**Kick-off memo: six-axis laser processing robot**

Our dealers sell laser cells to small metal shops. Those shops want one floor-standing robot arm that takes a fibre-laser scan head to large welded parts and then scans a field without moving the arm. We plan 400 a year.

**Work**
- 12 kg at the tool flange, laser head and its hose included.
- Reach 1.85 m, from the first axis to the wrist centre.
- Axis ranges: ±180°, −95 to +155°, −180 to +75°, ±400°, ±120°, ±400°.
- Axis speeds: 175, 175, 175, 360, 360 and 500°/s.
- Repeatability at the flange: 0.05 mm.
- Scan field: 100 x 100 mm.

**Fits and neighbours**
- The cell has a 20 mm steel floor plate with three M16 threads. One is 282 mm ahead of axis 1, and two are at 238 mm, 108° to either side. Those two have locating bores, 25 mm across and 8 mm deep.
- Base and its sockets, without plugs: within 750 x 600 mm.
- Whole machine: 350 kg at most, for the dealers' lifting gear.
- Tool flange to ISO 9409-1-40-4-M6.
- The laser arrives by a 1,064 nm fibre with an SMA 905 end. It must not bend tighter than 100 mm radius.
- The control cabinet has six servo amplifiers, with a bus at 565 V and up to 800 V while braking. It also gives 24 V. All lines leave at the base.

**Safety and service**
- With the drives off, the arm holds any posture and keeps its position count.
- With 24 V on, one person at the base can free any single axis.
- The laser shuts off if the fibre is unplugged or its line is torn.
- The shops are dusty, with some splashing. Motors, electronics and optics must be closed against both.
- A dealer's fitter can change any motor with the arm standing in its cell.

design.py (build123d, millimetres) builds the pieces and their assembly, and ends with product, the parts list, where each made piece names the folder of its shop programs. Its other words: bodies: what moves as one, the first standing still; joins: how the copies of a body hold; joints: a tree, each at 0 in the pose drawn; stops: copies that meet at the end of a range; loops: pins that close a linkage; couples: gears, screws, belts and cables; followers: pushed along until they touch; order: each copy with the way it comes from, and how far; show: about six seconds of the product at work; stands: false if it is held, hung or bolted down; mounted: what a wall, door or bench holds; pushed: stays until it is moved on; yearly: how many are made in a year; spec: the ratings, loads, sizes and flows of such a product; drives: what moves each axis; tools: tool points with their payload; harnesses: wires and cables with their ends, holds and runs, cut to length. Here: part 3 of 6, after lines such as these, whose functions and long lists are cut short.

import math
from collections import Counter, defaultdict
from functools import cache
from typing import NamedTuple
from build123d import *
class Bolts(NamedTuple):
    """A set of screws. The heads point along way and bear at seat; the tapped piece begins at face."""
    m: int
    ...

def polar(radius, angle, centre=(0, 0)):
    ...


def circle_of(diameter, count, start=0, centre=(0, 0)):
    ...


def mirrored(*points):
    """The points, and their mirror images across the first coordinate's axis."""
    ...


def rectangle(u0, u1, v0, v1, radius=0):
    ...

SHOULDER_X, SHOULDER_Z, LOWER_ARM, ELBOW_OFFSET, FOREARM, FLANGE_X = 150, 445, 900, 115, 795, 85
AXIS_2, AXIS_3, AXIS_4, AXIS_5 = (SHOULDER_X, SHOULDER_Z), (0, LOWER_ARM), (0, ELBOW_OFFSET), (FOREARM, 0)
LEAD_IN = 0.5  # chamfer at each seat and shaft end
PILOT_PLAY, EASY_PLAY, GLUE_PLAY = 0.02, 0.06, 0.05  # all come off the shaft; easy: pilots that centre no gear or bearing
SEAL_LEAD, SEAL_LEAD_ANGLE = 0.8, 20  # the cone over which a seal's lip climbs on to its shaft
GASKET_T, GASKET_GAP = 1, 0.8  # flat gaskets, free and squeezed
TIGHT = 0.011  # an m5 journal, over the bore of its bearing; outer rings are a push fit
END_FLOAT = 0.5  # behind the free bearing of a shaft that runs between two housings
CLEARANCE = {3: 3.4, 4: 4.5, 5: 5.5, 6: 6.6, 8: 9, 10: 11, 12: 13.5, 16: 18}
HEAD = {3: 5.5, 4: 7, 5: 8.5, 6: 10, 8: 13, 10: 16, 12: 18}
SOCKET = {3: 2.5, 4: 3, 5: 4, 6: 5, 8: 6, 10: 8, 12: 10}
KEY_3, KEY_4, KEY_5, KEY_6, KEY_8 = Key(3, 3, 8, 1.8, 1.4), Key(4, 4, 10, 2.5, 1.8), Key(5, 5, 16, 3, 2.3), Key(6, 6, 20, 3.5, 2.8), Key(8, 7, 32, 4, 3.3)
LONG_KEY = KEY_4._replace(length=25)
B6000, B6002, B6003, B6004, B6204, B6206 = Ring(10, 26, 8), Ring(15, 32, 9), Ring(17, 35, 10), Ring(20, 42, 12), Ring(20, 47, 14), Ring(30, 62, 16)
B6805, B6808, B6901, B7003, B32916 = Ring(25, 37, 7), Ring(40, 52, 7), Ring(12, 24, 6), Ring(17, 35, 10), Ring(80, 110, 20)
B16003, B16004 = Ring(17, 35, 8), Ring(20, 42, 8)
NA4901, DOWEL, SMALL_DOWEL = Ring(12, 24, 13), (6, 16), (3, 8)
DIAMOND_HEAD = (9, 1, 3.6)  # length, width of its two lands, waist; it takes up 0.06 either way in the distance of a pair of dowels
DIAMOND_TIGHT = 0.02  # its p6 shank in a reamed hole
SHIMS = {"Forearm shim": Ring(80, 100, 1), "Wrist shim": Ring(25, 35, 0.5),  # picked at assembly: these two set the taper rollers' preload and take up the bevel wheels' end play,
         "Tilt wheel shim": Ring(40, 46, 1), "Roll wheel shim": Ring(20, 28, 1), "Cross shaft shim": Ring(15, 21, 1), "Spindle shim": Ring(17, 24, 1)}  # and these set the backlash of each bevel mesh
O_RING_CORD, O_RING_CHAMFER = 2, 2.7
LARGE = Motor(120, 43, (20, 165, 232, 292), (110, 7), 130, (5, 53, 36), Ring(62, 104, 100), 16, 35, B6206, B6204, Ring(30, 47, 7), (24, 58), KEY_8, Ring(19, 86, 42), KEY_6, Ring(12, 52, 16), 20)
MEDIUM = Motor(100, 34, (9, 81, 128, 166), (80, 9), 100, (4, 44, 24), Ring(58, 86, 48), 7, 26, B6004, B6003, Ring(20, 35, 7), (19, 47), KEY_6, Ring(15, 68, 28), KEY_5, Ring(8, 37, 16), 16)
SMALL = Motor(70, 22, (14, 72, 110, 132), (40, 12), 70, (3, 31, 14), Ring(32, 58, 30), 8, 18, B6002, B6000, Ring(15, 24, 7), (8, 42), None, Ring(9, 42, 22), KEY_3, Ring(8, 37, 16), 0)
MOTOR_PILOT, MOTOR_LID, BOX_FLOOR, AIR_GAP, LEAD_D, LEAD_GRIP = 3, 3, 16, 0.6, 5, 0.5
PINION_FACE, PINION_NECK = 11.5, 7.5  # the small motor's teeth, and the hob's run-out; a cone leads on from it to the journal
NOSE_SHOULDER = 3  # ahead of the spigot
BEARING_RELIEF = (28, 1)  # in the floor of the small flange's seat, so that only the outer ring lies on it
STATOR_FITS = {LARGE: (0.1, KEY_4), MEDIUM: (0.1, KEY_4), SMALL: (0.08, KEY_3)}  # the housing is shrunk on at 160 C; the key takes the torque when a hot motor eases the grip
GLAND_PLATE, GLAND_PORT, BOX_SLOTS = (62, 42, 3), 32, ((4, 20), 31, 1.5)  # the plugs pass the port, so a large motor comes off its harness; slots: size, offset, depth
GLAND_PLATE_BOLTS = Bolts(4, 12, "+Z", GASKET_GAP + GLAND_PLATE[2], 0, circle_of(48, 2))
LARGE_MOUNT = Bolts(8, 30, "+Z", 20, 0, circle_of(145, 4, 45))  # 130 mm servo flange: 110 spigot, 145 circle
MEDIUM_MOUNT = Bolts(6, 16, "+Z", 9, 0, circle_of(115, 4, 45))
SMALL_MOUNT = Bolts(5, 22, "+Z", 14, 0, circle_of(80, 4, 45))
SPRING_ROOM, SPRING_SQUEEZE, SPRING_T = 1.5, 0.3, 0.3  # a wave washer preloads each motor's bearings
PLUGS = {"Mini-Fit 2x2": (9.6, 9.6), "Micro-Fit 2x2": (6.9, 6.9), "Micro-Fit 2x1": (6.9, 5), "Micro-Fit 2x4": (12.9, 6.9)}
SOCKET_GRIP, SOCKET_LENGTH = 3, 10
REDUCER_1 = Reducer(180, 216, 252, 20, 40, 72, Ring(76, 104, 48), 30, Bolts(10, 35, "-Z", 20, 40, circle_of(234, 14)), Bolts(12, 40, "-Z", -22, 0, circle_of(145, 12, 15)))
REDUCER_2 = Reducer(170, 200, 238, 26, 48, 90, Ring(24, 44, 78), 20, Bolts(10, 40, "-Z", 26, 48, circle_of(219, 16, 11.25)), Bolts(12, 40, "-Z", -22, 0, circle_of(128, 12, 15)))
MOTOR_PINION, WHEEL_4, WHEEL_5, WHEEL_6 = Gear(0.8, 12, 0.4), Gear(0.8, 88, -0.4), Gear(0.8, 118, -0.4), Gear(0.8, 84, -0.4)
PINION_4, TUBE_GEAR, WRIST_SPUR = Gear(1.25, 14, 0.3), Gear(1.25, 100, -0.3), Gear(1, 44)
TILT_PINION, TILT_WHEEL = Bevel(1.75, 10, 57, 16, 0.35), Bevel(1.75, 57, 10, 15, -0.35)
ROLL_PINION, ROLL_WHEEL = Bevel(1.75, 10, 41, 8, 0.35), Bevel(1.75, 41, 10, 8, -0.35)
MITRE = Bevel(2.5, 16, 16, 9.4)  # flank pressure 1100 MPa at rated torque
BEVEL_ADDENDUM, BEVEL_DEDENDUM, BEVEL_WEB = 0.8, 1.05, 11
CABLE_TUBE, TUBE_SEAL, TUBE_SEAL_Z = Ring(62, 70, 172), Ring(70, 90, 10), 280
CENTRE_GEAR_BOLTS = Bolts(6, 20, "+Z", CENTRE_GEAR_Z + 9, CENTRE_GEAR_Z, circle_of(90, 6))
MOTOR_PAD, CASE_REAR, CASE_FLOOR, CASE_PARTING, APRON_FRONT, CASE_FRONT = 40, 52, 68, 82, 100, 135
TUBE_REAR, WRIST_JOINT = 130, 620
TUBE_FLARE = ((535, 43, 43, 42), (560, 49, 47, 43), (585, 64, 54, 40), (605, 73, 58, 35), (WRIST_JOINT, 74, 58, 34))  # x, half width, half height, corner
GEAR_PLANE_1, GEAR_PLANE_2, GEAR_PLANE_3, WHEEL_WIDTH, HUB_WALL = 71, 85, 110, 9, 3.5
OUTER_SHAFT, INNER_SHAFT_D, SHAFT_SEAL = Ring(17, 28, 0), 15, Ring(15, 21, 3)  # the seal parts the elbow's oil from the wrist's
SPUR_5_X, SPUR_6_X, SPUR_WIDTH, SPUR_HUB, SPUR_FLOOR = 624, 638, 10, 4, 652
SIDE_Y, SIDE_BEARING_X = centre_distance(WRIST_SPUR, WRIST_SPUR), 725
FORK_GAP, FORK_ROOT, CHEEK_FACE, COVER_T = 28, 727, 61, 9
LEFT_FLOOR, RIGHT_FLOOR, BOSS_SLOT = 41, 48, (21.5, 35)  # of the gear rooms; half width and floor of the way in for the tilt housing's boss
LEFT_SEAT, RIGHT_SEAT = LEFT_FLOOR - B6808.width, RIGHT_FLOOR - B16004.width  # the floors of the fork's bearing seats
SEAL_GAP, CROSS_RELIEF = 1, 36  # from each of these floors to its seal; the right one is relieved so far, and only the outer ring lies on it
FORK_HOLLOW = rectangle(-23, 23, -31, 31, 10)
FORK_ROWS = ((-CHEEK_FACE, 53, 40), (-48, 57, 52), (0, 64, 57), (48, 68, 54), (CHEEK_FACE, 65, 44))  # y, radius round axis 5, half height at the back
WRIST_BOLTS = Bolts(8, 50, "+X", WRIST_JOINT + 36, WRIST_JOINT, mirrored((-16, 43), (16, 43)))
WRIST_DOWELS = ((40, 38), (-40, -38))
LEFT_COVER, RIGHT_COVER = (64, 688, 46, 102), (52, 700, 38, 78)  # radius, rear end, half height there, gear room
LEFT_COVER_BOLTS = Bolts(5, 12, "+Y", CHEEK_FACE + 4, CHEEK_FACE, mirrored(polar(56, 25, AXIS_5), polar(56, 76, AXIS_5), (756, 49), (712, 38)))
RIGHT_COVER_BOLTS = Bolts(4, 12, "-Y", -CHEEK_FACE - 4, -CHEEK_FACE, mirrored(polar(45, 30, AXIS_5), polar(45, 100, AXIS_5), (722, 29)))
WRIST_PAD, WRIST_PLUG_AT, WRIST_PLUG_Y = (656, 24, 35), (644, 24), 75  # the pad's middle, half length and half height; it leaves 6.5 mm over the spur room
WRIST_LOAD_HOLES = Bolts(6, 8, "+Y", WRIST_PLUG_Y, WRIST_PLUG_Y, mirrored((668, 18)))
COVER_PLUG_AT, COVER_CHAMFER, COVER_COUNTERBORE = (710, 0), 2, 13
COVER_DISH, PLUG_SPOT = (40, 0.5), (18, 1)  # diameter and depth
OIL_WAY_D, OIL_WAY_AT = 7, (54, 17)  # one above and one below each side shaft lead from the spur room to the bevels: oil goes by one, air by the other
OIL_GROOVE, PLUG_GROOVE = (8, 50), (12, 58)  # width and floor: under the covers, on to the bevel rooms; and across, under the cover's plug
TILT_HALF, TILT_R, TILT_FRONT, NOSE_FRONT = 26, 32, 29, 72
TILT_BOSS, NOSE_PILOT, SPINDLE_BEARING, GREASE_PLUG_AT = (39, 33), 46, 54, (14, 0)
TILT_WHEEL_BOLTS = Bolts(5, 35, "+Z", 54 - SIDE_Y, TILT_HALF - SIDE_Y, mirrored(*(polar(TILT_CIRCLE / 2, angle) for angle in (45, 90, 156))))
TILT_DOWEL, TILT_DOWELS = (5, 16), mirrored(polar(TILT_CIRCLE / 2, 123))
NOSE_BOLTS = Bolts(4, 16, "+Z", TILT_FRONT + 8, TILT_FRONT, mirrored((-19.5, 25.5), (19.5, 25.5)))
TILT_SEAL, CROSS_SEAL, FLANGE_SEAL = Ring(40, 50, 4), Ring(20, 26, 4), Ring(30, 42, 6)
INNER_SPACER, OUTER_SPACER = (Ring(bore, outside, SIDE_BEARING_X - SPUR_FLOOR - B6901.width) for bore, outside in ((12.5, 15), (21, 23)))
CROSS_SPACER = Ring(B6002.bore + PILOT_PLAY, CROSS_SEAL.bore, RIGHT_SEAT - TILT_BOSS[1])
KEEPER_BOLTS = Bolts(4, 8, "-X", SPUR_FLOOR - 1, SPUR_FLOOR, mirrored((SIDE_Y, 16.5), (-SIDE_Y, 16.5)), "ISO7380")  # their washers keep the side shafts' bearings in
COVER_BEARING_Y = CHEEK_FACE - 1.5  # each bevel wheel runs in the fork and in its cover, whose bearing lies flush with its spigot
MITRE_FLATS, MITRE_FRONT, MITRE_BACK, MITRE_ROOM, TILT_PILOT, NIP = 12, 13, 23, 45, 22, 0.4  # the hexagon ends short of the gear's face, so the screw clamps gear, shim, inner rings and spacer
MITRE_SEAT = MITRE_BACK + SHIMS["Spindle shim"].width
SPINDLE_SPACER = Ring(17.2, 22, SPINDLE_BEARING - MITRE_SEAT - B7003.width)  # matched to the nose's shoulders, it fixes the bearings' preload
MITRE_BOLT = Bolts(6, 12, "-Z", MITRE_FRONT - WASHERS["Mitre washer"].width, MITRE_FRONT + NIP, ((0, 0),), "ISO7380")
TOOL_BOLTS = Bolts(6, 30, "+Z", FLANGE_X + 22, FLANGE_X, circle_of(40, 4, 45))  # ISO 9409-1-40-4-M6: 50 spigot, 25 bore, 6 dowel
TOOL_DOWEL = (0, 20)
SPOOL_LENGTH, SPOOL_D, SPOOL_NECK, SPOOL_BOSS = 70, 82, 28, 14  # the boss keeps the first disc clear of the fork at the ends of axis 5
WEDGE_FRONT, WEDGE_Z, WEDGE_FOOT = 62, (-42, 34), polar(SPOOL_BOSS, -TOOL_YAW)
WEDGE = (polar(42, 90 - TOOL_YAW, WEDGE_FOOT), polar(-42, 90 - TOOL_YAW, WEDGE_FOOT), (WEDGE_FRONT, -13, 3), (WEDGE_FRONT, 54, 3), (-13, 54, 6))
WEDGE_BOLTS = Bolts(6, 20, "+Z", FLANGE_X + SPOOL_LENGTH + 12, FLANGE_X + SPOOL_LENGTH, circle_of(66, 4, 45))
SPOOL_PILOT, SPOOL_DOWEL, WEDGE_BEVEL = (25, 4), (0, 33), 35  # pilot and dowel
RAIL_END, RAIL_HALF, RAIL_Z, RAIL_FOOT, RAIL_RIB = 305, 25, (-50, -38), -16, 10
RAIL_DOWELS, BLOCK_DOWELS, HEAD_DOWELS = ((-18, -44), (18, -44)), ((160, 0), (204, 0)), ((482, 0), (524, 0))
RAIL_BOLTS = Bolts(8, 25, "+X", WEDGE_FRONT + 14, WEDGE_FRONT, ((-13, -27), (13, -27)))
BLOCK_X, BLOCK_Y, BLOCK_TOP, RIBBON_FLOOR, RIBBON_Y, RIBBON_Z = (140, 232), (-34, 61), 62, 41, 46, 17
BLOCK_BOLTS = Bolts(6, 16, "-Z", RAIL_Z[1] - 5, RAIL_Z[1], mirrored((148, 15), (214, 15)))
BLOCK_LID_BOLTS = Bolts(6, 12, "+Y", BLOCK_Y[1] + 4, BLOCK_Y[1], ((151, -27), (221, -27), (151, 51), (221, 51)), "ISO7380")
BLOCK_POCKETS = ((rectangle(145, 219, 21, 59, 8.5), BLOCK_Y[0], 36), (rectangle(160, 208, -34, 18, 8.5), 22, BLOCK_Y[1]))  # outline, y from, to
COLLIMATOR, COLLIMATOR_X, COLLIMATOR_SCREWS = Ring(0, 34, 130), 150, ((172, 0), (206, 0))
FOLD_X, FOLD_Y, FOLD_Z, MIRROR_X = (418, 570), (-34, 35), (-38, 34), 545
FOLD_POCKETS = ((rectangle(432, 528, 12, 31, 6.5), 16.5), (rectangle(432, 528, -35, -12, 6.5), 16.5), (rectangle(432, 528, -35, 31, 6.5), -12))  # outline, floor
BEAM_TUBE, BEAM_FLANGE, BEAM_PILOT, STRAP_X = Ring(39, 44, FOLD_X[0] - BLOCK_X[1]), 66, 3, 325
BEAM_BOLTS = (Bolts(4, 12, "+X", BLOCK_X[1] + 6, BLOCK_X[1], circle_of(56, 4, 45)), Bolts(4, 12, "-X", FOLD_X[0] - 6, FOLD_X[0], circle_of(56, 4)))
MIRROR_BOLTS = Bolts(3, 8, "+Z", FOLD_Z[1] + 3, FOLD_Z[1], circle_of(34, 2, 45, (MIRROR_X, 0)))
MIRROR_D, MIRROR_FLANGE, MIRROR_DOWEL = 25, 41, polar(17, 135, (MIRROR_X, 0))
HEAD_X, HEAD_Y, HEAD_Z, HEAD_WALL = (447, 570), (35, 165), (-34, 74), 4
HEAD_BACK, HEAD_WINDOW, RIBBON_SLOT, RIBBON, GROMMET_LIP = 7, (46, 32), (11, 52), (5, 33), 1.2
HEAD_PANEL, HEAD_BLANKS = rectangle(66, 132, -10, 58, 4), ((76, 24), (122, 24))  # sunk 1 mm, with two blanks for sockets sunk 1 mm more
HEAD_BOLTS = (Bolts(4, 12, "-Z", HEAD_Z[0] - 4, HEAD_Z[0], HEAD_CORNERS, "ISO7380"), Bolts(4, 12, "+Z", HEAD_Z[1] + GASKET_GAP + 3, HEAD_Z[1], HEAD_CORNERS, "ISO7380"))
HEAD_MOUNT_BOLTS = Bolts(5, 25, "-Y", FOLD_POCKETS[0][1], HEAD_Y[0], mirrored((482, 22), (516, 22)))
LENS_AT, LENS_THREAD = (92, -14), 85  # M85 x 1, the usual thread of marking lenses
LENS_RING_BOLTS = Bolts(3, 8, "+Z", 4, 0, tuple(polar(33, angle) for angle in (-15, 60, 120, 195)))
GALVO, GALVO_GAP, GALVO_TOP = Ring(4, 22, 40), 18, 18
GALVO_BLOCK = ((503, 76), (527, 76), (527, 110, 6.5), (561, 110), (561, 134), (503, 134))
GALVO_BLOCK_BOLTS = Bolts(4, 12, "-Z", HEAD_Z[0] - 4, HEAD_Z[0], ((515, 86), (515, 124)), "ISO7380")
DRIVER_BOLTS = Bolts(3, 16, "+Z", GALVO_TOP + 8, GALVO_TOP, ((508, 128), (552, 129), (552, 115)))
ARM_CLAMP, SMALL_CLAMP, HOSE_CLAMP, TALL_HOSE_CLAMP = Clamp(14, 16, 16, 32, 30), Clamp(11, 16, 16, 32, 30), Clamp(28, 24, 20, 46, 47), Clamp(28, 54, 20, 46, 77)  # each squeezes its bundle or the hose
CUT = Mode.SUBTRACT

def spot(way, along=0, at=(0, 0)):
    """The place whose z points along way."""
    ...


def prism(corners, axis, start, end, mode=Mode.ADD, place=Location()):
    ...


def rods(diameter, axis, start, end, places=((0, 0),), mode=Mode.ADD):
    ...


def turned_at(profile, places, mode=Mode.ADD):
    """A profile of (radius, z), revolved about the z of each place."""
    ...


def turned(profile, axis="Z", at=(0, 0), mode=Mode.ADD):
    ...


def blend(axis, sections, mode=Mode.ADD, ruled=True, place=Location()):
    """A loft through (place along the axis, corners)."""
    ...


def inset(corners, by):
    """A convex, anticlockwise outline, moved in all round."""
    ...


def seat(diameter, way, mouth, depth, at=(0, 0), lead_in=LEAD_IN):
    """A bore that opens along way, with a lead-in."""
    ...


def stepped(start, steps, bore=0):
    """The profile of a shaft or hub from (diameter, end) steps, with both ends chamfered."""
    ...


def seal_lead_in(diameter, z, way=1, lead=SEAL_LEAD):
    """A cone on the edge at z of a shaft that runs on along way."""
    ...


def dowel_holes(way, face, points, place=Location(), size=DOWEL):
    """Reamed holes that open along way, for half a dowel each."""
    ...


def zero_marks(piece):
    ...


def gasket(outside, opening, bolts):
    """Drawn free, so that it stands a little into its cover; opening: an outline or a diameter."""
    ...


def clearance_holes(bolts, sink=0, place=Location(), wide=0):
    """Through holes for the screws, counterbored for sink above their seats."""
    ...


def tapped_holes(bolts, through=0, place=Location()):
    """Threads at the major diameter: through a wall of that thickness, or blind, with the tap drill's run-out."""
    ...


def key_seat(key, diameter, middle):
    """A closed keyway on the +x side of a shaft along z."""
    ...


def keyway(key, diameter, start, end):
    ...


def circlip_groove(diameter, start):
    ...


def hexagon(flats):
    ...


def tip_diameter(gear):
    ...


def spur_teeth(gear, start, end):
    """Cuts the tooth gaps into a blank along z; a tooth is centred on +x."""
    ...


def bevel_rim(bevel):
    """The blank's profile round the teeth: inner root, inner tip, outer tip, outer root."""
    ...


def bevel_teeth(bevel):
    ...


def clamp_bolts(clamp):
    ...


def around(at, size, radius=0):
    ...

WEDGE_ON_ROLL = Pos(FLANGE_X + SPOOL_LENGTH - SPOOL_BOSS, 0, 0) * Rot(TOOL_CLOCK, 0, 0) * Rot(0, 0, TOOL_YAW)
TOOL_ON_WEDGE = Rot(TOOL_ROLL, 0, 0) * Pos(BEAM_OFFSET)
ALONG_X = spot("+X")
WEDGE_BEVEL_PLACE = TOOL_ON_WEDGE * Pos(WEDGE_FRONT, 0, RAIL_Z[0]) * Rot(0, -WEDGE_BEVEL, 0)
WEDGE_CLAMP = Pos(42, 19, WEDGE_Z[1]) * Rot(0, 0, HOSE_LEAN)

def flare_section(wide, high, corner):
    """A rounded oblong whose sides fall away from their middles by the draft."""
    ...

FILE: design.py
def make_inner_shaft():
    with BuildPart() as part:
        turned(stepped(CASE_FLOOR - 6, ((12 + TIGHT, GEAR_PLANE_1 + WHEEL_WIDTH), (INNER_SHAFT_D, SPUR_6_X), (12 + TIGHT, SPUR_FLOOR + 6))))
        seal_lead_in(INNER_SHAFT_D, GEAR_PLANE_1 + WHEEL_WIDTH, lead=LEAD_IN)
        key_seat(KEY_4, 12, CASE_FLOOR + 6)
        key_seat(KEY_4, 12, SPUR_6_X + 7)
    return part.part


# ================================================================ wrist
def cheek(radius, rear, half, corner=0):
    """A side view of the wrist: round about axis 5, and tapering to a half height at the rear."""
    reach = FOREARM - rear
    lean = math.asin(radius / math.hypot(reach, half)) - math.atan2(half, reach)
    return mirrored((rear, -half, corner), (FOREARM + radius, -half - (reach + radius) * math.tan(lean), radius - 0.5))


def boss_slot():
    half = BOSS_SLOT[0]
    return mirrored((FOREARM + 100, half), (FOREARM - half, half, half - 1))


@cache
def fork_skin():
    _, wide, high, corner = TUBE_FLARE[-1]
    with BuildPart() as part:
        blend("Y", [(y, cheek(radius, WRIST_JOINT + 30, half)) for y, radius, half in FORK_ROWS])
        blend("X", [(WRIST_JOINT, flare_section(wide, high, corner)), (SPUR_FLOOR + 4, flare_section(wide, high + 1, corner)), (690, flare_section(CHEEK_FACE - 1, high - 4, corner))])
        middle, long, tall = WRIST_PAD
        blend("Z", [(0, flare_section(long, tall, 10)), (-24, flare_section(long + 4, tall + 6, 12))], place=spot("+Y", WRIST_PLUG_Y, (middle, 0)))
        prism(rectangle(FORK_ROOT, 900, -FORK_GAP, FORK_GAP, 4), "Z", -80, 80, CUT)
        prism(boss_slot(), "Y", -BOSS_SLOT[1], 0, CUT)
        blend("X", [(SPUR_FLOOR + 16, inset(FORK_HOLLOW, 2)), (FORK_ROOT + 1, FORK_HOLLOW)], CUT)
    return part.part


def make_wrist_housing():
    with BuildPart() as part:
        add(fork_skin())
        room, half = tip_diameter(WRIST_SPUR) / 2 + 1.5, OIL_GROOVE[0] / 2
        prism(rectangle(-SIDE_Y - room, SIDE_Y + room, -room, room, room - 0.5), "X", WRIST_JOINT, SPUR_FLOOR, CUT)
        seat(B6901.outside, "-X", SPUR_FLOOR, B6901.width + END_FLOAT)
        rods(19, "X", SPUR_FLOOR, SPUR_FLOOR + 8, mode=CUT)
        for way, side, cover, floor, bearing, seal, reach in (("+Y", 1, LEFT_COVER, LEFT_FLOOR, B6808, TILT_SEAL, 763), ("-Y", -1, RIGHT_COVER, RIGHT_FLOOR, B16004, CROSS_SEAL, 770)):
            seat(NA4901.outside, "-X", SPUR_FLOOR, SIDE_BEARING_X + NA4901.width - SPUR_FLOOR, (side * SIDE_Y, 0))
            rods(22, "X", SPUR_FLOOR, reach, [(side * SIDE_Y, 0)], CUT)
            seat(cover[3], way, side * CHEEK_FACE, CHEEK_FACE - floor, AXIS_5)
            seat(bearing.outside, way, side * floor, bearing.width, AXIS_5)
            rods(seal.outside, "Y", 0, side * floor, [AXIS_5], CUT)
            for y, z in mirrored((side * OIL_WAY_AT[0], OIL_WAY_AT[1])):
                rods(OIL_WAY_D, "X", SPUR_FLOOR, COVER_PLUG_AT[0], [(y, z)], CUT)
                prism(rectangle(COVER_PLUG_AT[0] - half, FOREARM, z - half, z + half, half - 0.5), "Y", side * OIL_GROOVE[1], side * CHEEK_FACE, CUT)
        rods(CROSS_RELIEF, "Y", -RIGHT_SEAT, SEAL_GAP - RIGHT_SEAT, [AXIS_5], CUT)
        prism(around(COVER_PLUG_AT, (PLUG_GROOVE[0], 2 * (OIL_WAY_AT[1] + half)), half), "Y", PLUG_GROOVE[1], CHEEK_FACE, CUT)
        clearance_holes(WRIST_BOLTS, sink=FORK_ROOT + 2 - WRIST_BOLTS.seat)
        rods(6, "X", WRIST_JOINT, WRIST_JOINT + 8, WRIST_DOWELS, CUT)
        zero_marks("Wrist housing")
        for bolts in (LEFT_COVER_BOLTS, RIGHT_COVER_BOLTS, KEEPER_BOLTS, WRIST_LOAD_HOLES):
            tapped_holes(bolts)
        rods(10, "Y", WRIST_PLUG_Y - 10, WRIST_PLUG_Y, [WRIST_PLUG_AT], CUT)
        rods(9, "Y", SIDE_Y, WRIST_PLUG_Y, [WRIST_PLUG_AT], CUT)
    return part.part


def side_cover(size, bolts, side):
    (radius, rear, half, room), spigot = size, COVER_BEARING_Y
    with BuildPart() as part:
        prism(cheek(radius, rear, half, 24), "Y", side * CHEEK_FACE, side * (CHEEK_FACE + COVER_T))
        chamfer(part.faces().sort_by(Axis.Y)[-(side > 0)].edges(), COVER_CHAMFER)
        rods(room - PILOT_PLAY, "Y", side * spigot, side * CHEEK_FACE, [AXIS_5])
        seat(B16003.outside, "-Y" if side > 0 else "+Y", side * spigot, B16003.width + SHIMS["Wrist shim"].width, AXIS_5)
        clearance_holes(bolts, sink=COVER_T, wide=COVER_COUNTERBORE * (side > 0))
        if side > 0:
            for (diameter, depth), at in ((COVER_DISH, AXIS_5), (PLUG_SPOT, COVER_PLUG_AT)):
                rods(diameter, "Y", CHEEK_FACE + COVER_T - depth, CHEEK_FACE + COVER_T, [at], CUT)
            rods(10, "Y", CHEEK_FACE, CHEEK_FACE + COVER_T, [COVER_PLUG_AT], CUT)
    return part.part


def make_left_wrist_cover():
    return side_cover(LEFT_COVER, LEFT_COVER_BOLTS, 1)


def make_right_wrist_cover():
    return side_cover(RIGHT_COVER, RIGHT_COVER_BOLTS, -1)


def pinion_shaft(bevel, spur_x, key):
    """A side shaft of the wrist, from the tilt axis back to its spur gear."""
    _, inner, outer, _ = bevel_rim(bevel)
    shoulder, end, r = FOREARM - SIDE_BEARING_X - NA4901.width, FOREARM - spur_x + 3, (B6901.bore + TIGHT) / 2
    with BuildPart() as part:
        turned(((0, inner[1]), inner, outer, (outer[0], outer[1] + 0.5), (7.2, outer[1] + 0.5), (7.2, shoulder), (r, shoulder), (r, end - LEAD_IN), (r - LEAD_IN, end), (0, end)))
        bevel_teeth(bevel)
        key_seat(key, 12, FOREARM - (spur_x + SPUR_FLOOR) / 2)
        circlip_groove(12, FOREARM - spur_x)
    return part.part


def make_tilt_pinion():
    return pinion_shaft(TILT_PINION, SPUR_5_X, LONG_KEY)


def make_roll_pinion():
    return pinion_shaft(ROLL_PINION, SPUR_6_X, KEY_4)


def wheel_disc(bevel, shoulder, face):
    """A bevel wheel's profile, from the shoulder that bears on its shim, round the teeth, to the journal in the cover."""
    _, inner, outer, _ = bevel_rim(bevel)
    stub, r = COVER_BEARING_Y - SIDE_Y, (B16003.bore + TIGHT) / 2
    back, end = stub - 0.5, stub + B16003.width - LEAD_IN
    return ((shoulder, face), (shoulder, BEVEL_WEB), (inner[0], BEVEL_WEB), inner, outer, (outer[0], back - LEAD_IN), (outer[0] - LEAD_IN, back),
            (10, back), (10, stub), (r, stub), (r, end - LEAD_IN), (r - LEAD_IN, end), (0, end))


def make_tilt_wheel():
    face, r, journal = TILT_HALF - SIDE_Y, (TILT_PILOT - PILOT_PLAY) / 2, (B6808.bore + TIGHT) / 2
    shoulder = LEFT_FLOOR + SHIMS["Tilt wheel shim"].width - SIDE_Y
    with BuildPart() as part:
        turned(((0, face - 4), (r - LEAD_IN, face - 4), (r, face - 4 + LEAD_IN), (r, face), (journal, face), (journal, shoulder), *wheel_disc(TILT_WHEEL, 22, shoulder)))
        seal_lead_in(2 * journal, face)
        bevel_teeth(TILT_WHEEL)
        clearance_holes(TILT_WHEEL_BOLTS, sink=6)
        dowel_holes("-Z", face, TILT_DOWELS, size=TILT_DOWEL)
    return part.part


def mitre_seat(shift=0):
    """The hexagon that a mitre gear is pressed on, with the thread of its screw."""
    prism(hexagon(MITRE_FLATS + TIGHT), "Z", MITRE_BOLT.face + shift, MITRE_BACK + 1 + shift)
    tapped_holes(MITRE_BOLT, place=Pos(0, 0, shift))


def make_roll_wheel():
    shaft, journal = (B6002.bore + TIGHT) / 2, (B16004.bore + TIGHT) / 2
    step, collar, shoulder = MITRE_BACK + NIP - SIDE_Y, RIGHT_SEAT - SIDE_Y, RIGHT_FLOOR + SHIMS["Roll wheel shim"].width - SIDE_Y
    with BuildPart() as part:
        turned(((0, step), (shaft - 0.7, step), (shaft, step + 0.7), (shaft, collar), (journal - LEAD_IN, collar), (journal, collar + LEAD_IN), (journal, shoulder),
                *wheel_disc(ROLL_WHEEL, 13, shoulder)))
        bevel_teeth(ROLL_WHEEL)
        mitre_seat(-SIDE_Y)
    return part.part


def make_mitre_gear():
    _, inner, outer, root = bevel_rim(MITRE)
    front, rim = inner[0] + (outer[0] - inner[0]) * (MITRE_FRONT - inner[1]) / (outer[1] - inner[1]), root[1] + 0.3
    with BuildPart() as part:
        turned(((0, MITRE_FRONT), (front, MITRE_FRONT), outer, (outer[0], rim - 2), (outer[0] - 2, rim), (10.5, rim), (10.5, MITRE_BACK), (0, MITRE_BACK)))
        bevel_teeth(MITRE)
        prism(hexagon(MITRE_FLATS), "Z", MITRE_FRONT, MITRE_BACK, CUT)
    return part.part


def make_tilt_housing():
    """The mitres' room has a grease filling of its own: in at one plug, out at the other."""
    with BuildPart() as part:
        prism(mirrored((TILT_FRONT, TILT_R), (-TILT_R, TILT_R, TILT_R - 1)), "Y", -TILT_HALF, TILT_HALF)
        rods(TILT_BOSS[0], "Y", -TILT_BOSS[1], 0)
        rods(MITRE_ROOM, "X", 0, TILT_FRONT, mode=CUT)
        rods(MITRE_ROOM + 1, "Y", -MITRE_BACK, 6, mode=CUT)
        seat(NOSE_PILOT, "+X", TILT_FRONT, TILT_FRONT - MITRE_BACK)
        seat(TILT_PILOT, "+Y", TILT_HALF, TILT_HALF)
        seat(B6002.outside, "-Y", -TILT_BOSS[1], TILT_BOSS[1] - MITRE_BACK)
        tapped_holes(TILT_WHEEL_BOLTS, TILT_HALF - 6, spot("+Y", SIDE_Y))
        dowel_holes("+Y", TILT_HALF, TILT_DOWELS, size=TILT_DOWEL)
        tapped_holes(NOSE_BOLTS, place=ALONG_X)
        rods(10, "Z", -TILT_R, TILT_R, [GREASE_PLUG_AT], CUT)  # M10 x 1
    return part.part


def make_wrist_nose():
    with BuildPart() as part:
        turned(stepped(MITRE_SEAT, ((NOSE_PILOT - PILOT_PLAY, TILT_FRONT), (51, NOSE_FRONT))))
        prism(rectangle(-TILT_HALF, TILT_HALF, -TILT_R, TILT_R, 5), "Z", TILT_FRONT, NOSE_BOLTS.seat)
        rods(31, "Z", MITRE_SEAT, NOSE_FRONT, mode=CUT)
        seat(B7003.outside, "-Z", MITRE_SEAT, B7003.width)
        seat(FLANGE_SEAL.outside, "+Z", NOSE_FRONT, 6)
        seat(B7003.outside, "+Z", NOSE_FRONT - 6, NOSE_FRONT - 6 - SPINDLE_BEARING)
        clearance_holes(NOSE_BOLTS)
        zero_marks("Wrist nose")
    return part.part


def make_tool_flange():
    with BuildPart() as part:
        turned(stepped(MITRE_BACK + NIP, ((B7003.bore + TIGHT, 64), (22, 65), (FLANGE_SEAL.bore, NOSE_FRONT + 2), (50, FLANGE_X))))
        seal_lead_in(FLANGE_SEAL.bore, 65)
        seat(25, "+Z", FLANGE_X, 6)
        zero_marks("Tool flange")
        tapped_holes(TOOL_BOLTS, FLANGE_X - NOSE_FRONT - 2)
        rods(6, "Z", NOSE_FRONT + 2, FLANGE_X, [TOOL_DOWEL], CUT)
        mitre_seat()
    return part.part


# ================================================================ laser tool
def make_tool_spool():
    end = FLANGE_X + SPOOL_LENGTH
    with BuildPart() as part:
        turned(stepped(FLANGE_X - 4, ((25 - PILOT_PLAY, FLANGE_X), (52, FLANGE_X + SPOOL_BOSS), (SPOOL_D, TOOL_BOLTS.seat), (SPOOL_NECK, end - 10), (SPOOL_D, end),
                                      (SPOOL_PILOT[0] - PILOT_PLAY, end + SPOOL_PILOT[1]))))
        rods(CLEARANCE[6], "Z", FLANGE_X, TOOL_BOLTS.seat, TOOL_BOLTS.points, CUT)
        rods(11, "Z", end - 10, end, TOOL_BOLTS.points, CUT)  # the way in for screws and driver
        rods(6, "Z", FLANGE_X, TOOL_BOLTS.seat, [TOOL_DOWEL], CUT)
        rods(DOWEL[0], "Z", end - 10, end, [SPOOL_DOWEL], CUT)
        tapped_holes(WEDGE_BOLTS, 10)
    return part.part


def make_angle_block():
    spool = WEDGE_ON_ROLL.inverse() * ALONG_X
    with BuildPart() as part:
        prism(WEDGE, "Z", *WEDGE_Z)
        prism(around((0, 0), (300, 300)), "Z", -60, 0, CUT, WEDGE_BEVEL_PLACE)
        clearance_holes(WEDGE_BOLTS, 90, spool)
        turned_at(rectangle(0, SPOOL_PILOT[0] / 2, WEDGE_BOLTS.face, WEDGE_BOLTS.face + SPOOL_PILOT[1] + 1), [spool], CUT)
        dowel_holes("-Z", WEDGE_BOLTS.face, [SPOOL_DOWEL], spool)
        tapped_holes(RAIL_BOLTS, place=TOOL_ON_WEDGE)
        dowel_holes("+X", WEDGE_FRONT, RAIL_DOWELS, TOOL_ON_WEDGE)
        tapped_holes(clamp_bolts(HOSE_CLAMP), place=WEDGE_CLAMP)
    return part.part


def make_tool_rail():
    under, top = RAIL_Z
    with BuildPart() as part:
        prism(((WEDGE_FRONT, under), (RAIL_END - 8, under), (RAIL_END, top), (RAIL_BOLTS.seat, top, 4.2), (RAIL_BOLTS.seat, RAIL_FOOT), (WEDGE_FRONT, RAIL_FOOT)), "Y", -RAIL_HALF, RAIL_HALF)
        prism(rectangle(WEDGE_FRONT, BLOCK_X[0] - 1, top, RAIL_FOOT), "Y", -RAIL_RIB / 2, RAIL_RIB / 2)
        clearance_holes(RAIL_BOLTS)
        clearance_holes(BLOCK_BOLTS, sink=7)
        dowel_holes("-X", WEDGE_FRONT, RAIL_DOWELS)
        dowel_holes("+Z", top, BLOCK_DOWELS)
    return part.part


def make_clamp_block():
    with BuildPart() as part:
        prism(rectangle(*BLOCK_X, RAIL_Z[1], BLOCK_TOP, 3), "Y", *BLOCK_Y)
        prism(rectangle(RIBBON_FLOOR, BLOCK_Y[1], RIBBON_Z - 24, RIBBON_Z + 24), "X", *BLOCK_X, CUT)
        for pocket, start, end in BLOCK_POCKETS:
            prism(pocket, "Y", start, end, CUT)
        mouth = BLOCK_X[1] - BEAM_PILOT - 0.5
        seat(BEAM_TUBE.outside, "+X", BLOCK_X[1], BLOCK_X[1] - mouth)
        seat(COLLIMATOR.outside, "+X", mouth, mouth - COLLIMATOR_X)
        dowel_holes("-Z", RAIL_Z[1], BLOCK_DOWELS)
        rods(26, "X", *BLOCK_X, mode=CUT)
        rods(6, "Y", BLOCK_Y[0], 0, COLLIMATOR_SCREWS, CUT)
        for bolts in (BLOCK_BOLTS, BLOCK_LID_BOLTS, BEAM_BOLTS[0]):
            tapped_holes(bolts)
    return part.part


def make_clamp_lid():
    with BuildPart() as part:
        prism(rectangle(*BLOCK_X, RAIL_Z[1], BLOCK_TOP, 3), "Y", BLOCK_Y[1], BLOCK_LID_BOLTS.seat)
        clearance_holes(BLOCK_LID_BOLTS)
    return part.part


def make_beam_tube():
    with BuildPart() as part:
        pilot = BEAM_TUBE.outside - PILOT_PLAY
        turned(stepped(BLOCK_X[1] - BEAM_PILOT, ((pilot, BLOCK_X[1]), (BEAM_FLANGE, BEAM_BOLTS[0].seat), (BEAM_TUBE.outside, BEAM_BOLTS[1].seat), (BEAM_FLANGE, FOLD_X[0]),
                                                 (pilot, FOLD_X[0] + BEAM_PILOT)), BEAM_TUBE.bore))
        rods(CLEARANCE[4], "Z", BLOCK_X[1], FOLD_X[0], circle_of(56, 8), CUT)  # every other hole lets the driver through
    return part.part


def make_fold_block():
    with BuildPart() as part:
        prism(((FOLD_X[0], FOLD_Y[0]), (FOLD_X[1], FOLD_Y[0], 48), (FOLD_X[1], FOLD_Y[1]), (FOLD_X[0], FOLD_Y[1])), "Z", *FOLD_Z)
        rods(18, "X", FOLD_X[0], MIRROR_X, mode=CUT)
        rods(18, "Y", 0, FOLD_Y[1], [(MIRROR_X, 0)], CUT)
        seat(MIRROR_D, "+Z", FOLD_Z[1], FOLD_Z[1] + 18, (MIRROR_X, 0))
        seat(BEAM_TUBE.outside, "-X", FOLD_X[0], BEAM_PILOT + 0.5)
        for pocket, floor in FOLD_POCKETS:
            prism(pocket, "Y", FOLD_Y[0], floor, CUT)
        dowel_holes("+Y", FOLD_Y[1], HEAD_DOWELS, size=(DOWEL[0], DOWEL[1] + 2))
        dowel_holes("+Z", FOLD_Z[1], [MIRROR_DOWEL], size=SMALL_DOWEL)
        clearance_holes(HEAD_MOUNT_BOLTS)
        tapped_holes(BEAM_BOLTS[1])
        tapped_holes(MIRROR_BOLTS)
    return part.part


def head_room():
    """The inside of the scan head's profile, which keeps a rib for each lid screw, and a thicker wall for the screws that carry it."""
    (x0, x1), (y0, y1), w, rib = HEAD_X, HEAD_Y, HEAD_WALL, 11
    return ((x0 + w, y0 + w, 1), (x0 + 28, y0 + w, 1), (x0 + 28, y0 + HEAD_BACK, 1), (x1 - rib, y0 + HEAD_BACK, 1), (x1 - rib, y0 + rib, 2), (x1 - w, y0 + rib, 1),
            (x1 - w, y1 - rib, 1), (x1 - rib, y1 - rib, 2), (x1 - rib, y1 - w, 1), (x0 + rib, y1 - w, 1), (x0 + rib, y1 - rib, 2), (x0 + w, y1 - rib, 1),
            (x0 + w, y0 + 29, 1), (x0 + rib, y0 + 29, 2), (x0 + rib, y0 + 19, 2), (x0 + w, y0 + 19, 1))


def make_head_case():
    with BuildPart() as part:
        prism(rectangle(*HEAD_X, *HEAD_Y, 2), "Z", *HEAD_Z)
        prism(head_room(), "Z", *HEAD_Z, CUT)
        rods(18, "Y", HEAD_Y[0], HEAD_Y[0] + HEAD_BACK, [(MIRROR_X, 0)], CUT)
        prism(around(LENS_AT, HEAD_WINDOW, 4), "X", HEAD_X[1] - HEAD_WALL, HEAD_X[1], CUT)
        prism(around((RIBBON_Y, RIBBON_Z), RIBBON_SLOT, 4), "X", HEAD_X[0], HEAD_X[0] + HEAD_WALL, CUT)
        prism(HEAD_PANEL, "X", HEAD_X[0], HEAD_X[0] + 1, CUT)
        for at in HEAD_BLANKS:
            prism(around(at, (9, 52), 4), "X", HEAD_X[0], HEAD_X[0] + 2, CUT)
        rods(DOWEL[0], "Y", HEAD_Y[0], HEAD_Y[0] + HEAD_BACK, HEAD_DOWELS, CUT)
        for bolts in HEAD_BOLTS:
            tapped_holes(bolts)
        tapped_holes(HEAD_MOUNT_BOLTS, HEAD_BACK)
        tapped_holes(LENS_RING_BOLTS, HEAD_WALL, spot("+X", HEAD_X[1], LENS_AT))
    return part.part


def head_plate(gap, *bolt_sets):
    with BuildPart() as part:
        prism(rectangle(*HEAD_X, *HEAD_Y, 2), "Z", bolt_sets[0].face + gap, bolt_sets[0].seat)
        for bolts in bolt_sets:
            clearance_holes(bolts)
    return part.part


def make_head_floor():
    return head_plate(0, HEAD_BOLTS[0], GALVO_BLOCK_BOLTS)


def make_head_lid():
    return head_plate(GASKET_GAP, HEAD_BOLTS[1])


def make_head_gasket():
    return gasket(rectangle(*HEAD_X, *HEAD_Y, 2), head_room(), HEAD_BOLTS[1])


GALVO_TURNS = (45, 225)  # the first mirror sends the beam down to the second, and that one forward to the lens

GALVO_PLACES = (spot("-X", MIRROR_X, (LENS_AT[0], 0)) * Rot(0, 0, GALVO_TURNS[0]), spot("+Y", LENS_AT[0], (MIRROR_X, LENS_AT[1])) * Rot(0, 0, GALVO_TURNS[1]))
GALVO_SCREWS = ((515, LENS_AT[0]), (MIRROR_X, 122))


def make_galvo_block():
    with BuildPart() as part:
        prism(GALVO_BLOCK, "Z", HEAD_Z[0], GALVO_TOP)
        seat(GALVO.outside, "-X", GALVO_BLOCK[0][0], 24, (LENS_AT[0], 0))
        seat(GALVO.outside, "+Y", GALVO_BLOCK[-1][1], 24, (MIRROR_X, LENS_AT[1]))
        for at, axis in zip(GALVO_SCREWS, (0, LENS_AT[1])):
            rods(5, "Z", axis, GALVO_TOP, [at], CUT)
        tapped_holes(GALVO_BLOCK_BOLTS)
        tapped_holes(DRIVER_BOLTS)
    return part.part


def make_lens_ring():
    r = LENS_THREAD / 2
    with BuildPart() as part:
        turned(((0, 0), (46.5, 0), (47, 0.5), (47, 16.5), (46.5, 17), (r, 17), (r, 8), (r + 0.5, 8), (r + 0.5, 4), (0, 4)))
        prism(around((0, 0), HEAD_WINDOW, 4), "Z", 0, 4, CUT)
        clearance_holes(LENS_RING_BOLTS)
    return part.part


# ================================================================ motors
def motor_outline(motor, grooved=False):
    """A square with a notch at each corner, for the driver of the flange screws; the stator housing has cooling grooves, two wide ones on the gland's side."""
    half, notch, corners = motor.side / 2, motor.notch, []
    for quarter in range(4):
        offsets, wide = ((20, 25, 36), 1) if quarter else ((28,), 8)
        grooves = sorted(side * v for side in (-1, 1) for v in offsets if grooved and motor is LARGE)
        side = [(half, -notch, 3), *(p for v in grooves for p in ((half, v - wide - 0.5), (half - 2, v - wide), (half - 2, v + wide), (half, v + wide + 0.5))), (half, notch, 3), (notch, notch, 7)]
        corners += [(*polar(math.hypot(u, v), math.degrees(math.atan2(v, u)) + 90 * quarter), *r) for u, v, *r in side]
    return corners


def motor_bolts(motor):
    """The screws of flange, brake, resolver, rear housings and lid."""
    (m, u, v), (flange, stator, brake, box) = motor.tie, motor.seams
    ties, lid = (circle_of(2 * math.hypot(u, v), 4, math.degrees(math.atan2(side * v, u))) for side in (1, -1))
    length = lambda grip, engaged=1.5: max(5 * math.ceil((grip + engaged * m) / 5), 16)
    wall, tie_seat = stator + motor.rear.width + SPRING_ROOM, brake + 10 if motor.gland else box + GASKET_GAP + MOTOR_LID
    return (Bolts(m, length(flange - m - 1), "-Z", m + 1, flange, ties),
            Bolts(m, length(motor.brake.width, 1.75), "+Z", wall + motor.brake.width, wall, circle_of(motor.brake.outside - 2 * m - 1, 3, 100)),
            Bolts(3, 8, "+Z", brake + BOX_FLOOR + 2, brake + BOX_FLOOR, circle_of(motor.resolver.outside + 8, 2, 90)),
            Bolts(m, length(tie_seat - stator), "+Z", tie_seat, stator, ties),
            Bolts(m, 12, "+Z", box + GASKET_GAP + MOTOR_LID, box, lid if motor.gland else ties))


def motor_leads(motor):
    """Where the leads of stator, brake and resolver come up, and the z at which they end."""
    r = motor.stator.outside / 2 - 4.5
    end = motor.seams[2] + BOX_FLOOR + 9 if motor.gland else motor.seams[3] + GASKET_GAP + MOTOR_LID + SOCKET_GRIP
    return (polar(r, 180), polar(r, 150), polar(motor.resolver.outside / 2 - 3.5, 235)), end


def motor_plugs(motor):
    return {"stator": "Mini-Fit 2x2" if motor is LARGE else "Micro-Fit 2x2", "brake": "Micro-Fit 2x1", "resolver": "Micro-Fit 2x4"}


def front_bearing_z(motor):
    return motor.seal.width - motor.spigot[1] + 2


def stack_z(motor):
    return motor.seams[0] + MOTOR_PILOT + 2 + motor.winding


def stator_seat(motor):
    return motor.stator.outside - STATOR_FITS[motor][0]


def stator_key_z(motor):
    return stack_z(motor) + STATOR_FITS[motor][1].length


def gland_seat(motor):
    return spot("+X", motor.side / 2, (0, (motor.seams[2] + BOX_FLOOR + motor.seams[3]) / 2))


def motor_flange(motor):
    (spigot, high), end, bearing = motor.spigot, motor.seams[0], front_bearing_z(motor)
    with BuildPart() as part:
        prism(around((0, 0), (motor.flange, motor.flange), motor.flange // 10), "Z", 0, end)
        turned(stepped(-high, ((spigot - PILOT_PLAY, end), (motor.stator.outside - 2 - PILOT_PLAY, end + MOTOR_PILOT))))
        clearance_holes({LARGE: LARGE_MOUNT, MEDIUM: MEDIUM_MOUNT, SMALL: SMALL_MOUNT}[motor])
        rods(motor.seal.outside - 4, "Z", -high, end, mode=CUT)
        seat(motor.seal.outside, "-Z", -high, motor.seal.width)
        seat(motor.front.outside, "+Z", end + MOTOR_PILOT, end + MOTOR_PILOT - bearing)
        if motor is SMALL:
            rods(BEARING_RELIEF[0], "Z", bearing - BEARING_RELIEF[1], bearing, mode=CUT)
        clearance_holes(motor_bolts(motor)[0], sink=motor.tie[0] + 1)
    return part.part


def stator_housing(motor):
    start, end = motor.seams[:2]
    with BuildPart() as part:
        prism(motor_outline(motor, grooved=True), "Z", start, end)
        seat(motor.stator.outside - 2, "-Z", start, end - start)
        seat(stator_seat(motor), "+Z", end, end - stack_z(motor))
        keyway(STATOR_FITS[motor][1], motor.stator.outside, start, end)
        tapped_holes(motor_bolts(motor)[0])
        tapped_holes(motor_bolts(motor)[3])
    return part.part


def brake_housing(motor):
    (start, end), bolts = motor.seams[1:3], motor_bolts(motor)
    with BuildPart() as part:
        prism(motor_outline(motor), "Z", start, end)
        rods(stator_seat(motor) - PILOT_PLAY, "Z", start - MOTOR_PILOT, start)
        seat(motor.stator.outside, "+Z", end, end - bolts[1].face)
        seat(motor.rear.outside, "-Z", start - MOTOR_PILOT, motor.rear.width + SPRING_ROOM)
        rods(motor.rear.outside - 5, "Z", start, end, mode=CUT)
        rods(LEAD_D + 1.5, "Z", start - MOTOR_PILOT, end, motor_leads(motor)[0][:2], CUT)
        rods(CLEARANCE[motor.tie[0]], "Z", start, end, bolts[3].points, CUT)
        tapped_holes(bolts[1], bolts[1].face - start + MOTOR_PILOT)
    return part.part


def resolver_box(motor):
    (start, end), bolts = motor.seams[2:], motor_bolts(motor)
    with BuildPart() as part:
        prism(motor_outline(motor), "Z", start, end)
        rods(motor.stator.outside - EASY_PLAY, "Z", start - MOTOR_PILOT, start)
        seat(motor.stator.outside, "+Z", end, end - start - BOX_FLOOR)
        seat(motor.resolver.outside, "+Z", start + BOX_FLOOR, BOX_FLOOR)
        rods(motor.resolver.outside - 6, "Z", start - MOTOR_PILOT, start, mode=CUT)
        rods(LEAD_D + 1.5, "Z", start - MOTOR_PILOT, end, motor_leads(motor)[0][:2], CUT)
        clearance_holes(bolts[3]._replace(face=start), sink=end - start)
        tapped_holes(bolts[2])
        if motor.gland:
            tapped_holes(bolts[4])
            port = GLAND_PORT if motor is LARGE else motor.gland  # the medium motor's gland has its thread here, pitch 1.5
            turned_at(rectangle(0, port / 2, -12, 0), [gland_seat(motor)], CUT)
        if motor is LARGE:
            tapped_holes(GLAND_PLATE_BOLTS, place=gland_seat(motor))
            size, offset, depth = BOX_SLOTS
            for y in (-offset, offset):
                prism(around((y, gland_seat(motor).position.Z), size, 1.6), "X", -motor.side / 2, depth - motor.side / 2, CUT)
    return part.part


def motor_lid(motor):
    bolts = motor_bolts(motor)[4]
    with BuildPart() as part:
        prism(motor_outline(motor), "Z", bolts.seat - MOTOR_LID, bolts.seat)
        clearance_holes(bolts)
        if not motor.gland:
            rods(LEAD_D + 1, "Z", bolts.face, bolts.seat, motor_leads(motor)[0], CUT)
    return part.part


def lid_gasket(motor):
    return gasket(motor_outline(motor), motor.stator.outside + 2 * LEAD_IN, motor_bolts(motor)[4])


def make_gland_plate():
    with BuildPart() as part:
        prism(around((0, 0), GLAND_PLATE, 20), "Z", GASKET_GAP, GLAND_PLATE_BOLTS.seat)
        rods(LARGE.gland + 0.5, "Z", 0, GLAND_PLATE_BOLTS.seat, mode=CUT)
        clearance_holes(GLAND_PLATE_BOLTS)
    return part.part


def make_gland_gasket():
    return gasket(around((0, 0), GLAND_PLATE, 20), GLAND_PORT, GLAND_PLATE_BOLTS)


def nose_key_z(motor):
    return -motor.nose[1] + 6 + motor.key.length / 2


def brake_key_z(motor):
    return motor_bolts(motor)[1].face + 2 + motor.brake_key.length / 2


PINION_BOLT = Bolts(8, 16, "-Z", -LARGE.nose[1] - 2.5, -LARGE.nose[1], ((0, 0),), "ISO7380")


def motor_shaft(motor):
    (nose, length), rear, journal = motor.nose, motor.seams[1] - MOTOR_PILOT, motor.front.bore + TIGHT
    shoulder, teeth = -motor.spigot[1] - NOSE_SHOULDER, PINION_FACE - length
    front = ((nose, shoulder),) if motor.key else ((tip_diameter(MOTOR_PINION), teeth), (nose, shoulder))
    with BuildPart() as part:
        turned(stepped(-length, (*front, (journal, front_bearing_z(motor) + motor.front.width), (motor.core - GLUE_PLAY, rear), (motor.rear.bore + TIGHT, rear + motor.rear.width),
                                 (motor.brake.bore, motor.seams[2]), (motor.resolver.bore + TIGHT, motor.seams[2] + BOX_FLOOR))))
        key_seat(motor.brake_key, motor.brake.bore, brake_key_z(motor))
        if motor.key:
            seal_lead_in(journal, shoulder, lead=min(SEAL_LEAD, (journal - nose) / 2))
            key_seat(motor.key, nose, nose_key_z(motor))
        else:
            turned(((0, teeth + PINION_NECK), (nose / 2, teeth + PINION_NECK), (journal / 2, shoulder), (0, shoulder)))
            spur_teeth(MOTOR_PINION, -length, teeth)
        if motor is LARGE:
            tapped_holes(PINION_BOLT)
    return part.part


def make_large_motor_flange():
    return motor_flange(LARGE)


def make_large_stator_housing():
    return stator_housing(LARGE)


def make_large_brake_housing():
    return brake_housing(LARGE)


def make_large_resolver_box():
    return resolver_box(LARGE)


def make_large_motor_lid():
    return motor_lid(LARGE)


def make_large_lid_gasket():
    return lid_gasket(LARGE)


def make_large_motor_shaft():
    return motor_shaft(LARGE)


def make_medium_motor_flange():
    return motor_flange(MEDIUM)


def make_medium_stator_housing():
    return stator_housing(MEDIUM)


def make_medium_brake_housing():
    return brake_housing(MEDIUM)


def make_medium_resolver_box():
    return resolver_box(MEDIUM)


def make_medium_motor_lid():
    return motor_lid(MEDIUM)


def make_medium_lid_gasket():
    return lid_gasket(MEDIUM)


def make_medium_motor_shaft():
    return motor_shaft(MEDIUM)


def make_small_motor_flange():
    return motor_flange(SMALL)


def make_small_stator_housing():
    return stator_housing(SMALL)


def make_small_brake_housing():
    return brake_housing(SMALL)


def make_small_resolver_box():
    return resolver_box(SMALL)


def make_small_motor_lid():
    return motor_lid(SMALL)


def make_small_lid_gasket():
    """It lies under the whole lid, and its holes close round the three leads."""
    bolts = motor_bolts(SMALL)[4]
    with BuildPart() as part:
        prism(motor_outline(SMALL), "Z", bolts.face, bolts.face + GASKET_T)
        rods(LEAD_D - LEAD_GRIP, "Z", bolts.face, bolts.seat, motor_leads(SMALL)[0], CUT)
        clearance_holes(bolts)
    return part.part


def make_small_motor_shaft():
    return motor_shaft(SMALL)


# ================================================================ bought units and standard parts
def lead(motor, which, start):
    places, end = motor_leads(motor)
    rods(LEAD_D, "Z", start, end, [places[which]])


@cache
def make_stator(motor):
    (bore, outside, stack), start = motor.stator, stack_z(motor)
    with BuildPart() as part:
        turned(rectangle(bore / 2, outside / 2, start, start + stack))
        turned(rectangle(bore / 2 + 2, outside / 2 - 1.5, start - motor.winding, start + stack + motor.winding, 3))
        lead(motor, 0, start + stack)
        key_seat(STATOR_FITS[motor][1], outside, stator_key_z(motor))
    return part.part


@cache
def make_rotor(motor):
    with BuildPart() as part:
        turned(rectangle(motor.core / 2, motor.stator.bore / 2 - AIR_GAP, stack_z(motor), stack_z(motor) + motor.stator.width))
    return part.part


def brake_disc_profile(motor, play):
    z, hub, rim = motor_bolts(motor)[1].face, motor.brake.bore / 2 + 4.5 + play, motor.brake.outside / 2 - 2 * motor.tie[0] - 1 + play
    top = z + motor.brake_key.length + 3 + play
    return (0, z + 1 - play), (hub, z + 1 - play), (hub, z + 4 - play / 5), (rim, z + 4 - play / 5), (rim, z + 8 + play / 5), (hub, z + 8 + play / 5), (hub, top), (0, top)


@cache
def make_brake(motor):
    bolts = motor_bolts(motor)[1]
    with BuildPart() as part:
        turned(rectangle(motor.brake.bore / 2 + 3.5, motor.brake.outside / 2, bolts.face, bolts.seat))
        turned(brake_disc_profile(motor, 0.5), mode=CUT)
        prism(rectangle(motor.brake.outside / 2 - 2, motor.stator.outside / 2 - 4.5, -2, 2), "Z", bolts.seat - 6, bolts.seat - 1, place=Rot(0, 0, 150))
        lead(motor, 1, bolts.seat - 7)
        clearance_holes(bolts)
    return part.part


@cache
def make_brake_disc(motor):
    with BuildPart() as part:
        turned(brake_disc_profile(motor, 0))
        rods(motor.brake.bore, "Z", *motor.seams[1:3], mode=CUT)
        keyway(motor.brake_key, motor.brake.bore, *motor.seams[1:3])
    return part.part


@cache
def make_resolver(motor):
    bolts, r = motor_bolts(motor)[2], motor.resolver.outside / 2
    with BuildPart() as part:
        rods(2 * r, "Z", motor.seams[2], bolts.seat)
        prism(rectangle(-4, 4, -r - 7.5, r + 7.5, 3), "Z", bolts.face, bolts.seat)
        rods(r + 3, "Z", motor.seams[2], bolts.seat, mode=CUT)
        lead(motor, 2, bolts.seat)
        clearance_holes(bolts)
    return part.part


@cache
def make_resolver_rotor(motor):
    with BuildPart() as part:
        turned(rectangle(motor.resolver.bore / 2, motor.resolver.outside / 4 + 1.1, motor.seams[2], motor.seams[2] + motor.resolver.width))
    return part.part


@cache
def make_wave_washer(motor):
    """Drawn free: it stands higher than its room."""
    r, high = motor.rear.outside / 2 - 0.3, SPRING_ROOM + SPRING_SQUEEZE - SPRING_T
    wave = [(share * r, high * (k % 2)) for k, share in enumerate((-1.01, -0.66, 0, 0.66, 1.01))]
    with BuildPart() as part:
        prism((*wave, *((x, z + SPRING_T) for x, z in reversed(wave))), "Y", -r - 1, r + 1)
        turned(rectangle(r - 2.5, r, -1, 3), mode=Mode.INTERSECT)
    return part.part


@cache
def make_motor_socket(plug, angled):
    """The housing on a lead's end; the plug goes in along -x if it is angled, else along -z."""
    wide, high = (size + 2 for size in PLUGS[plug])
    with BuildPart() as part:
        if angled:
            prism(mirrored((-3.5, -wide / 2, 3.4), (SOCKET_LENGTH, -wide / 2)), "Z", 0, high)
        else:
            prism(around((0, 0), (wide, high)), "Z", 0, SOCKET_GRIP + SOCKET_LENGTH)
        rods(LEAD_D, "Z", 0, SOCKET_GRIP, mode=CUT)
    return part.part


def main_bearings(reducer, play, mode):
    """The two rows of balls or rollers between a reducer's case and its carrier."""
    r = reducer.carrier / 2
    for z in (reducer.flange_from - 1, reducer.height - 9):
        turned(((r + 2, z - 6 - play), (r - 4 - play, z), (r + 2, z + 6 + play)), mode=mode)


@cache
def make_reducer_case(reducer):
    with BuildPart() as part:
        turned(stepped(10, ((reducer.pilot - 2, reducer.flange_from), (reducer.flange, reducer.flange_to), (reducer.pilot - PILOT_PLAY, reducer.flange_to + 8),
                            (reducer.pilot - 8, reducer.height)), reducer.carrier + 0.2))
        main_bearings(reducer, 0, Mode.ADD)
        rods(CLEARANCE[reducer.case_bolts.m], "Z", reducer.flange_from, reducer.flange_to, reducer.case_bolts.points, CUT)
    return part.part


@cache
def make_reducer_carrier(reducer):
    with BuildPart() as part:
        turned(stepped(0, ((reducer.carrier - PILOT_PLAY, reducer.height),), CABLE_TUBE.outside + 3 if reducer is REDUCER_1 else 0))
        main_bearings(reducer, 0.1, CUT)
        rods(reducer.sleeve.outside + 0.2, "Z", reducer.sleeve_from - 0.5, reducer.height, mode=CUT)
        rods(reducer.sleeve.outside + 8.2, "Z", reducer.sleeve_from + 11.9, reducer.sleeve_from + 24.1, mode=CUT)
        tapped_holes(reducer.carrier_bolts)
    return part.part


@cache
def make_reducer_input(reducer):
    (bore, outside, length), start = reducer.sleeve, reducer.sleeve_from
    with BuildPart() as part:
        turned(stepped(start, ((outside, start + 12), (outside + 8, start + 24), (outside, start + length)), bore))
        if reducer is REDUCER_1:
            tapped_holes(CENTRE_GEAR_BOLTS)
        else:
            keyway(KEY_8 if reducer is REDUCER_2 else KEY_6, bore, start, start + length)
    return part.part


@cache
def make_bearing_ring(size, outer):
    """The outer ring is drawn with the row of balls or rollers."""
    bore, outside, width = size.bore / 2, size.outside / 2, size.width
    land, lip, middle, ball = bore + 0.3 * (outside - bore), outside - 0.3 * (outside - bore), width / 2, min(width, outside - bore) / 4
    with BuildPart() as part:
        if outer:
            turned(((lip, 0), (outside, 0), (outside, width), (lip, width), (lip, middle + ball), (land + 0.06, middle + ball), (land - ball / 2 + 0.06, middle), (land + 0.06, middle - ball), (lip, middle - ball)))
        else:
            turned(((bore, 0), (land, 0), (land, middle - ball), (land - ball / 2, middle), (land, middle + ball), (land, width), (bore, width)))
    return part.part


@cache
def make_shaft_seal(size):
    r, high, wide = size.bore / 2, (size.outside - size.bore) / 2, size.width
    lip = ((0.25, 0), (1, 0), (1, 1), (0.72, 1), (0.72, 0.3), (0.36, 0.3), (0.36, 0.95), (0.2, 0.95), (0, 0.72), (0.2, 0.3))
    with BuildPart() as part:
        turned([(r + a * high, b * wide) for a, b in lip])
    return part.part


def spacer(size):
    with BuildPart() as part:
        turned(stepped(0, ((size.outside, size.width),), size.bore))
    return part.part


def make_inner_spacer():
    return spacer(INNER_SPACER)


def make_outer_spacer():
    return spacer(OUTER_SPACER)


def make_spindle_spacer():
    return spacer(SPINDLE_SPACER)


def make_seal_sleeve():
    with BuildPart() as part:
        add(spacer(CROSS_SPACER))
        seal_lead_in(CROSS_SPACER.outside, 0)
    return part.part


@cache
def make_o_ring(bore):
    """As it sits, crushed into the chamfer round a spigot."""
    with BuildPart() as part:
        turned(((bore / 2, 0, 0.6), (bore / 2, -O_RING_CHAMFER - 0.3, 0.6), (bore / 2 + O_RING_CHAMFER + 0.3, 0, 0.6)))
    return part.part


@cache
def make_screw(standard, m, length):
    with BuildPart() as part:
        turned(((0, -length), (0.39 * m, -length), (m / 2, 0.12 * m - length), (m / 2, 0), (0, 0)))
        top = {"ISO4762": m, "ISO7380": 0.55 * m, "ISO4026": 0}[standard]
        if standard == "ISO4762":
            turned(((0, 0), (HEAD[m] / 2, 0), (HEAD[m] / 2, 0.9 * m), (0.45 * HEAD[m], m), (0, m)))
        if standard == "ISO7380":
            turned(((0, 0), (0.95 * m, 0), (0.95 * m, 0.1 * m), (0.5 * m, top), (0, top)))
        prism(hexagon(SOCKET[m] if top == m else m / 2), "Z", top - m / 2, top, CUT)
    return part.part


@cache
def make_pin(diameter, length):
    with BuildPart() as part:
        turned(stepped(0, ((diameter, length),)))
    return part.part


def make_diamond_dowel():
    """A round shank, and a head that bears only on its lands at +y and -y."""
    (diameter, length), (head, land, waist) = DOWEL, DIAMOND_HEAD
    with BuildPart() as part:
        turned(stepped(0, ((diameter + DIAMOND_TIGHT, length - head), (diameter - PILOT_PLAY, length))))
        for side in (1, -1):
            relief = ((side * waist / 2, 0), *mirrored((side * land / 2, diameter / 2), (side * diameter, diameter / 2)))
            prism(relief, "Z", length - head, length, CUT)
    return part.part
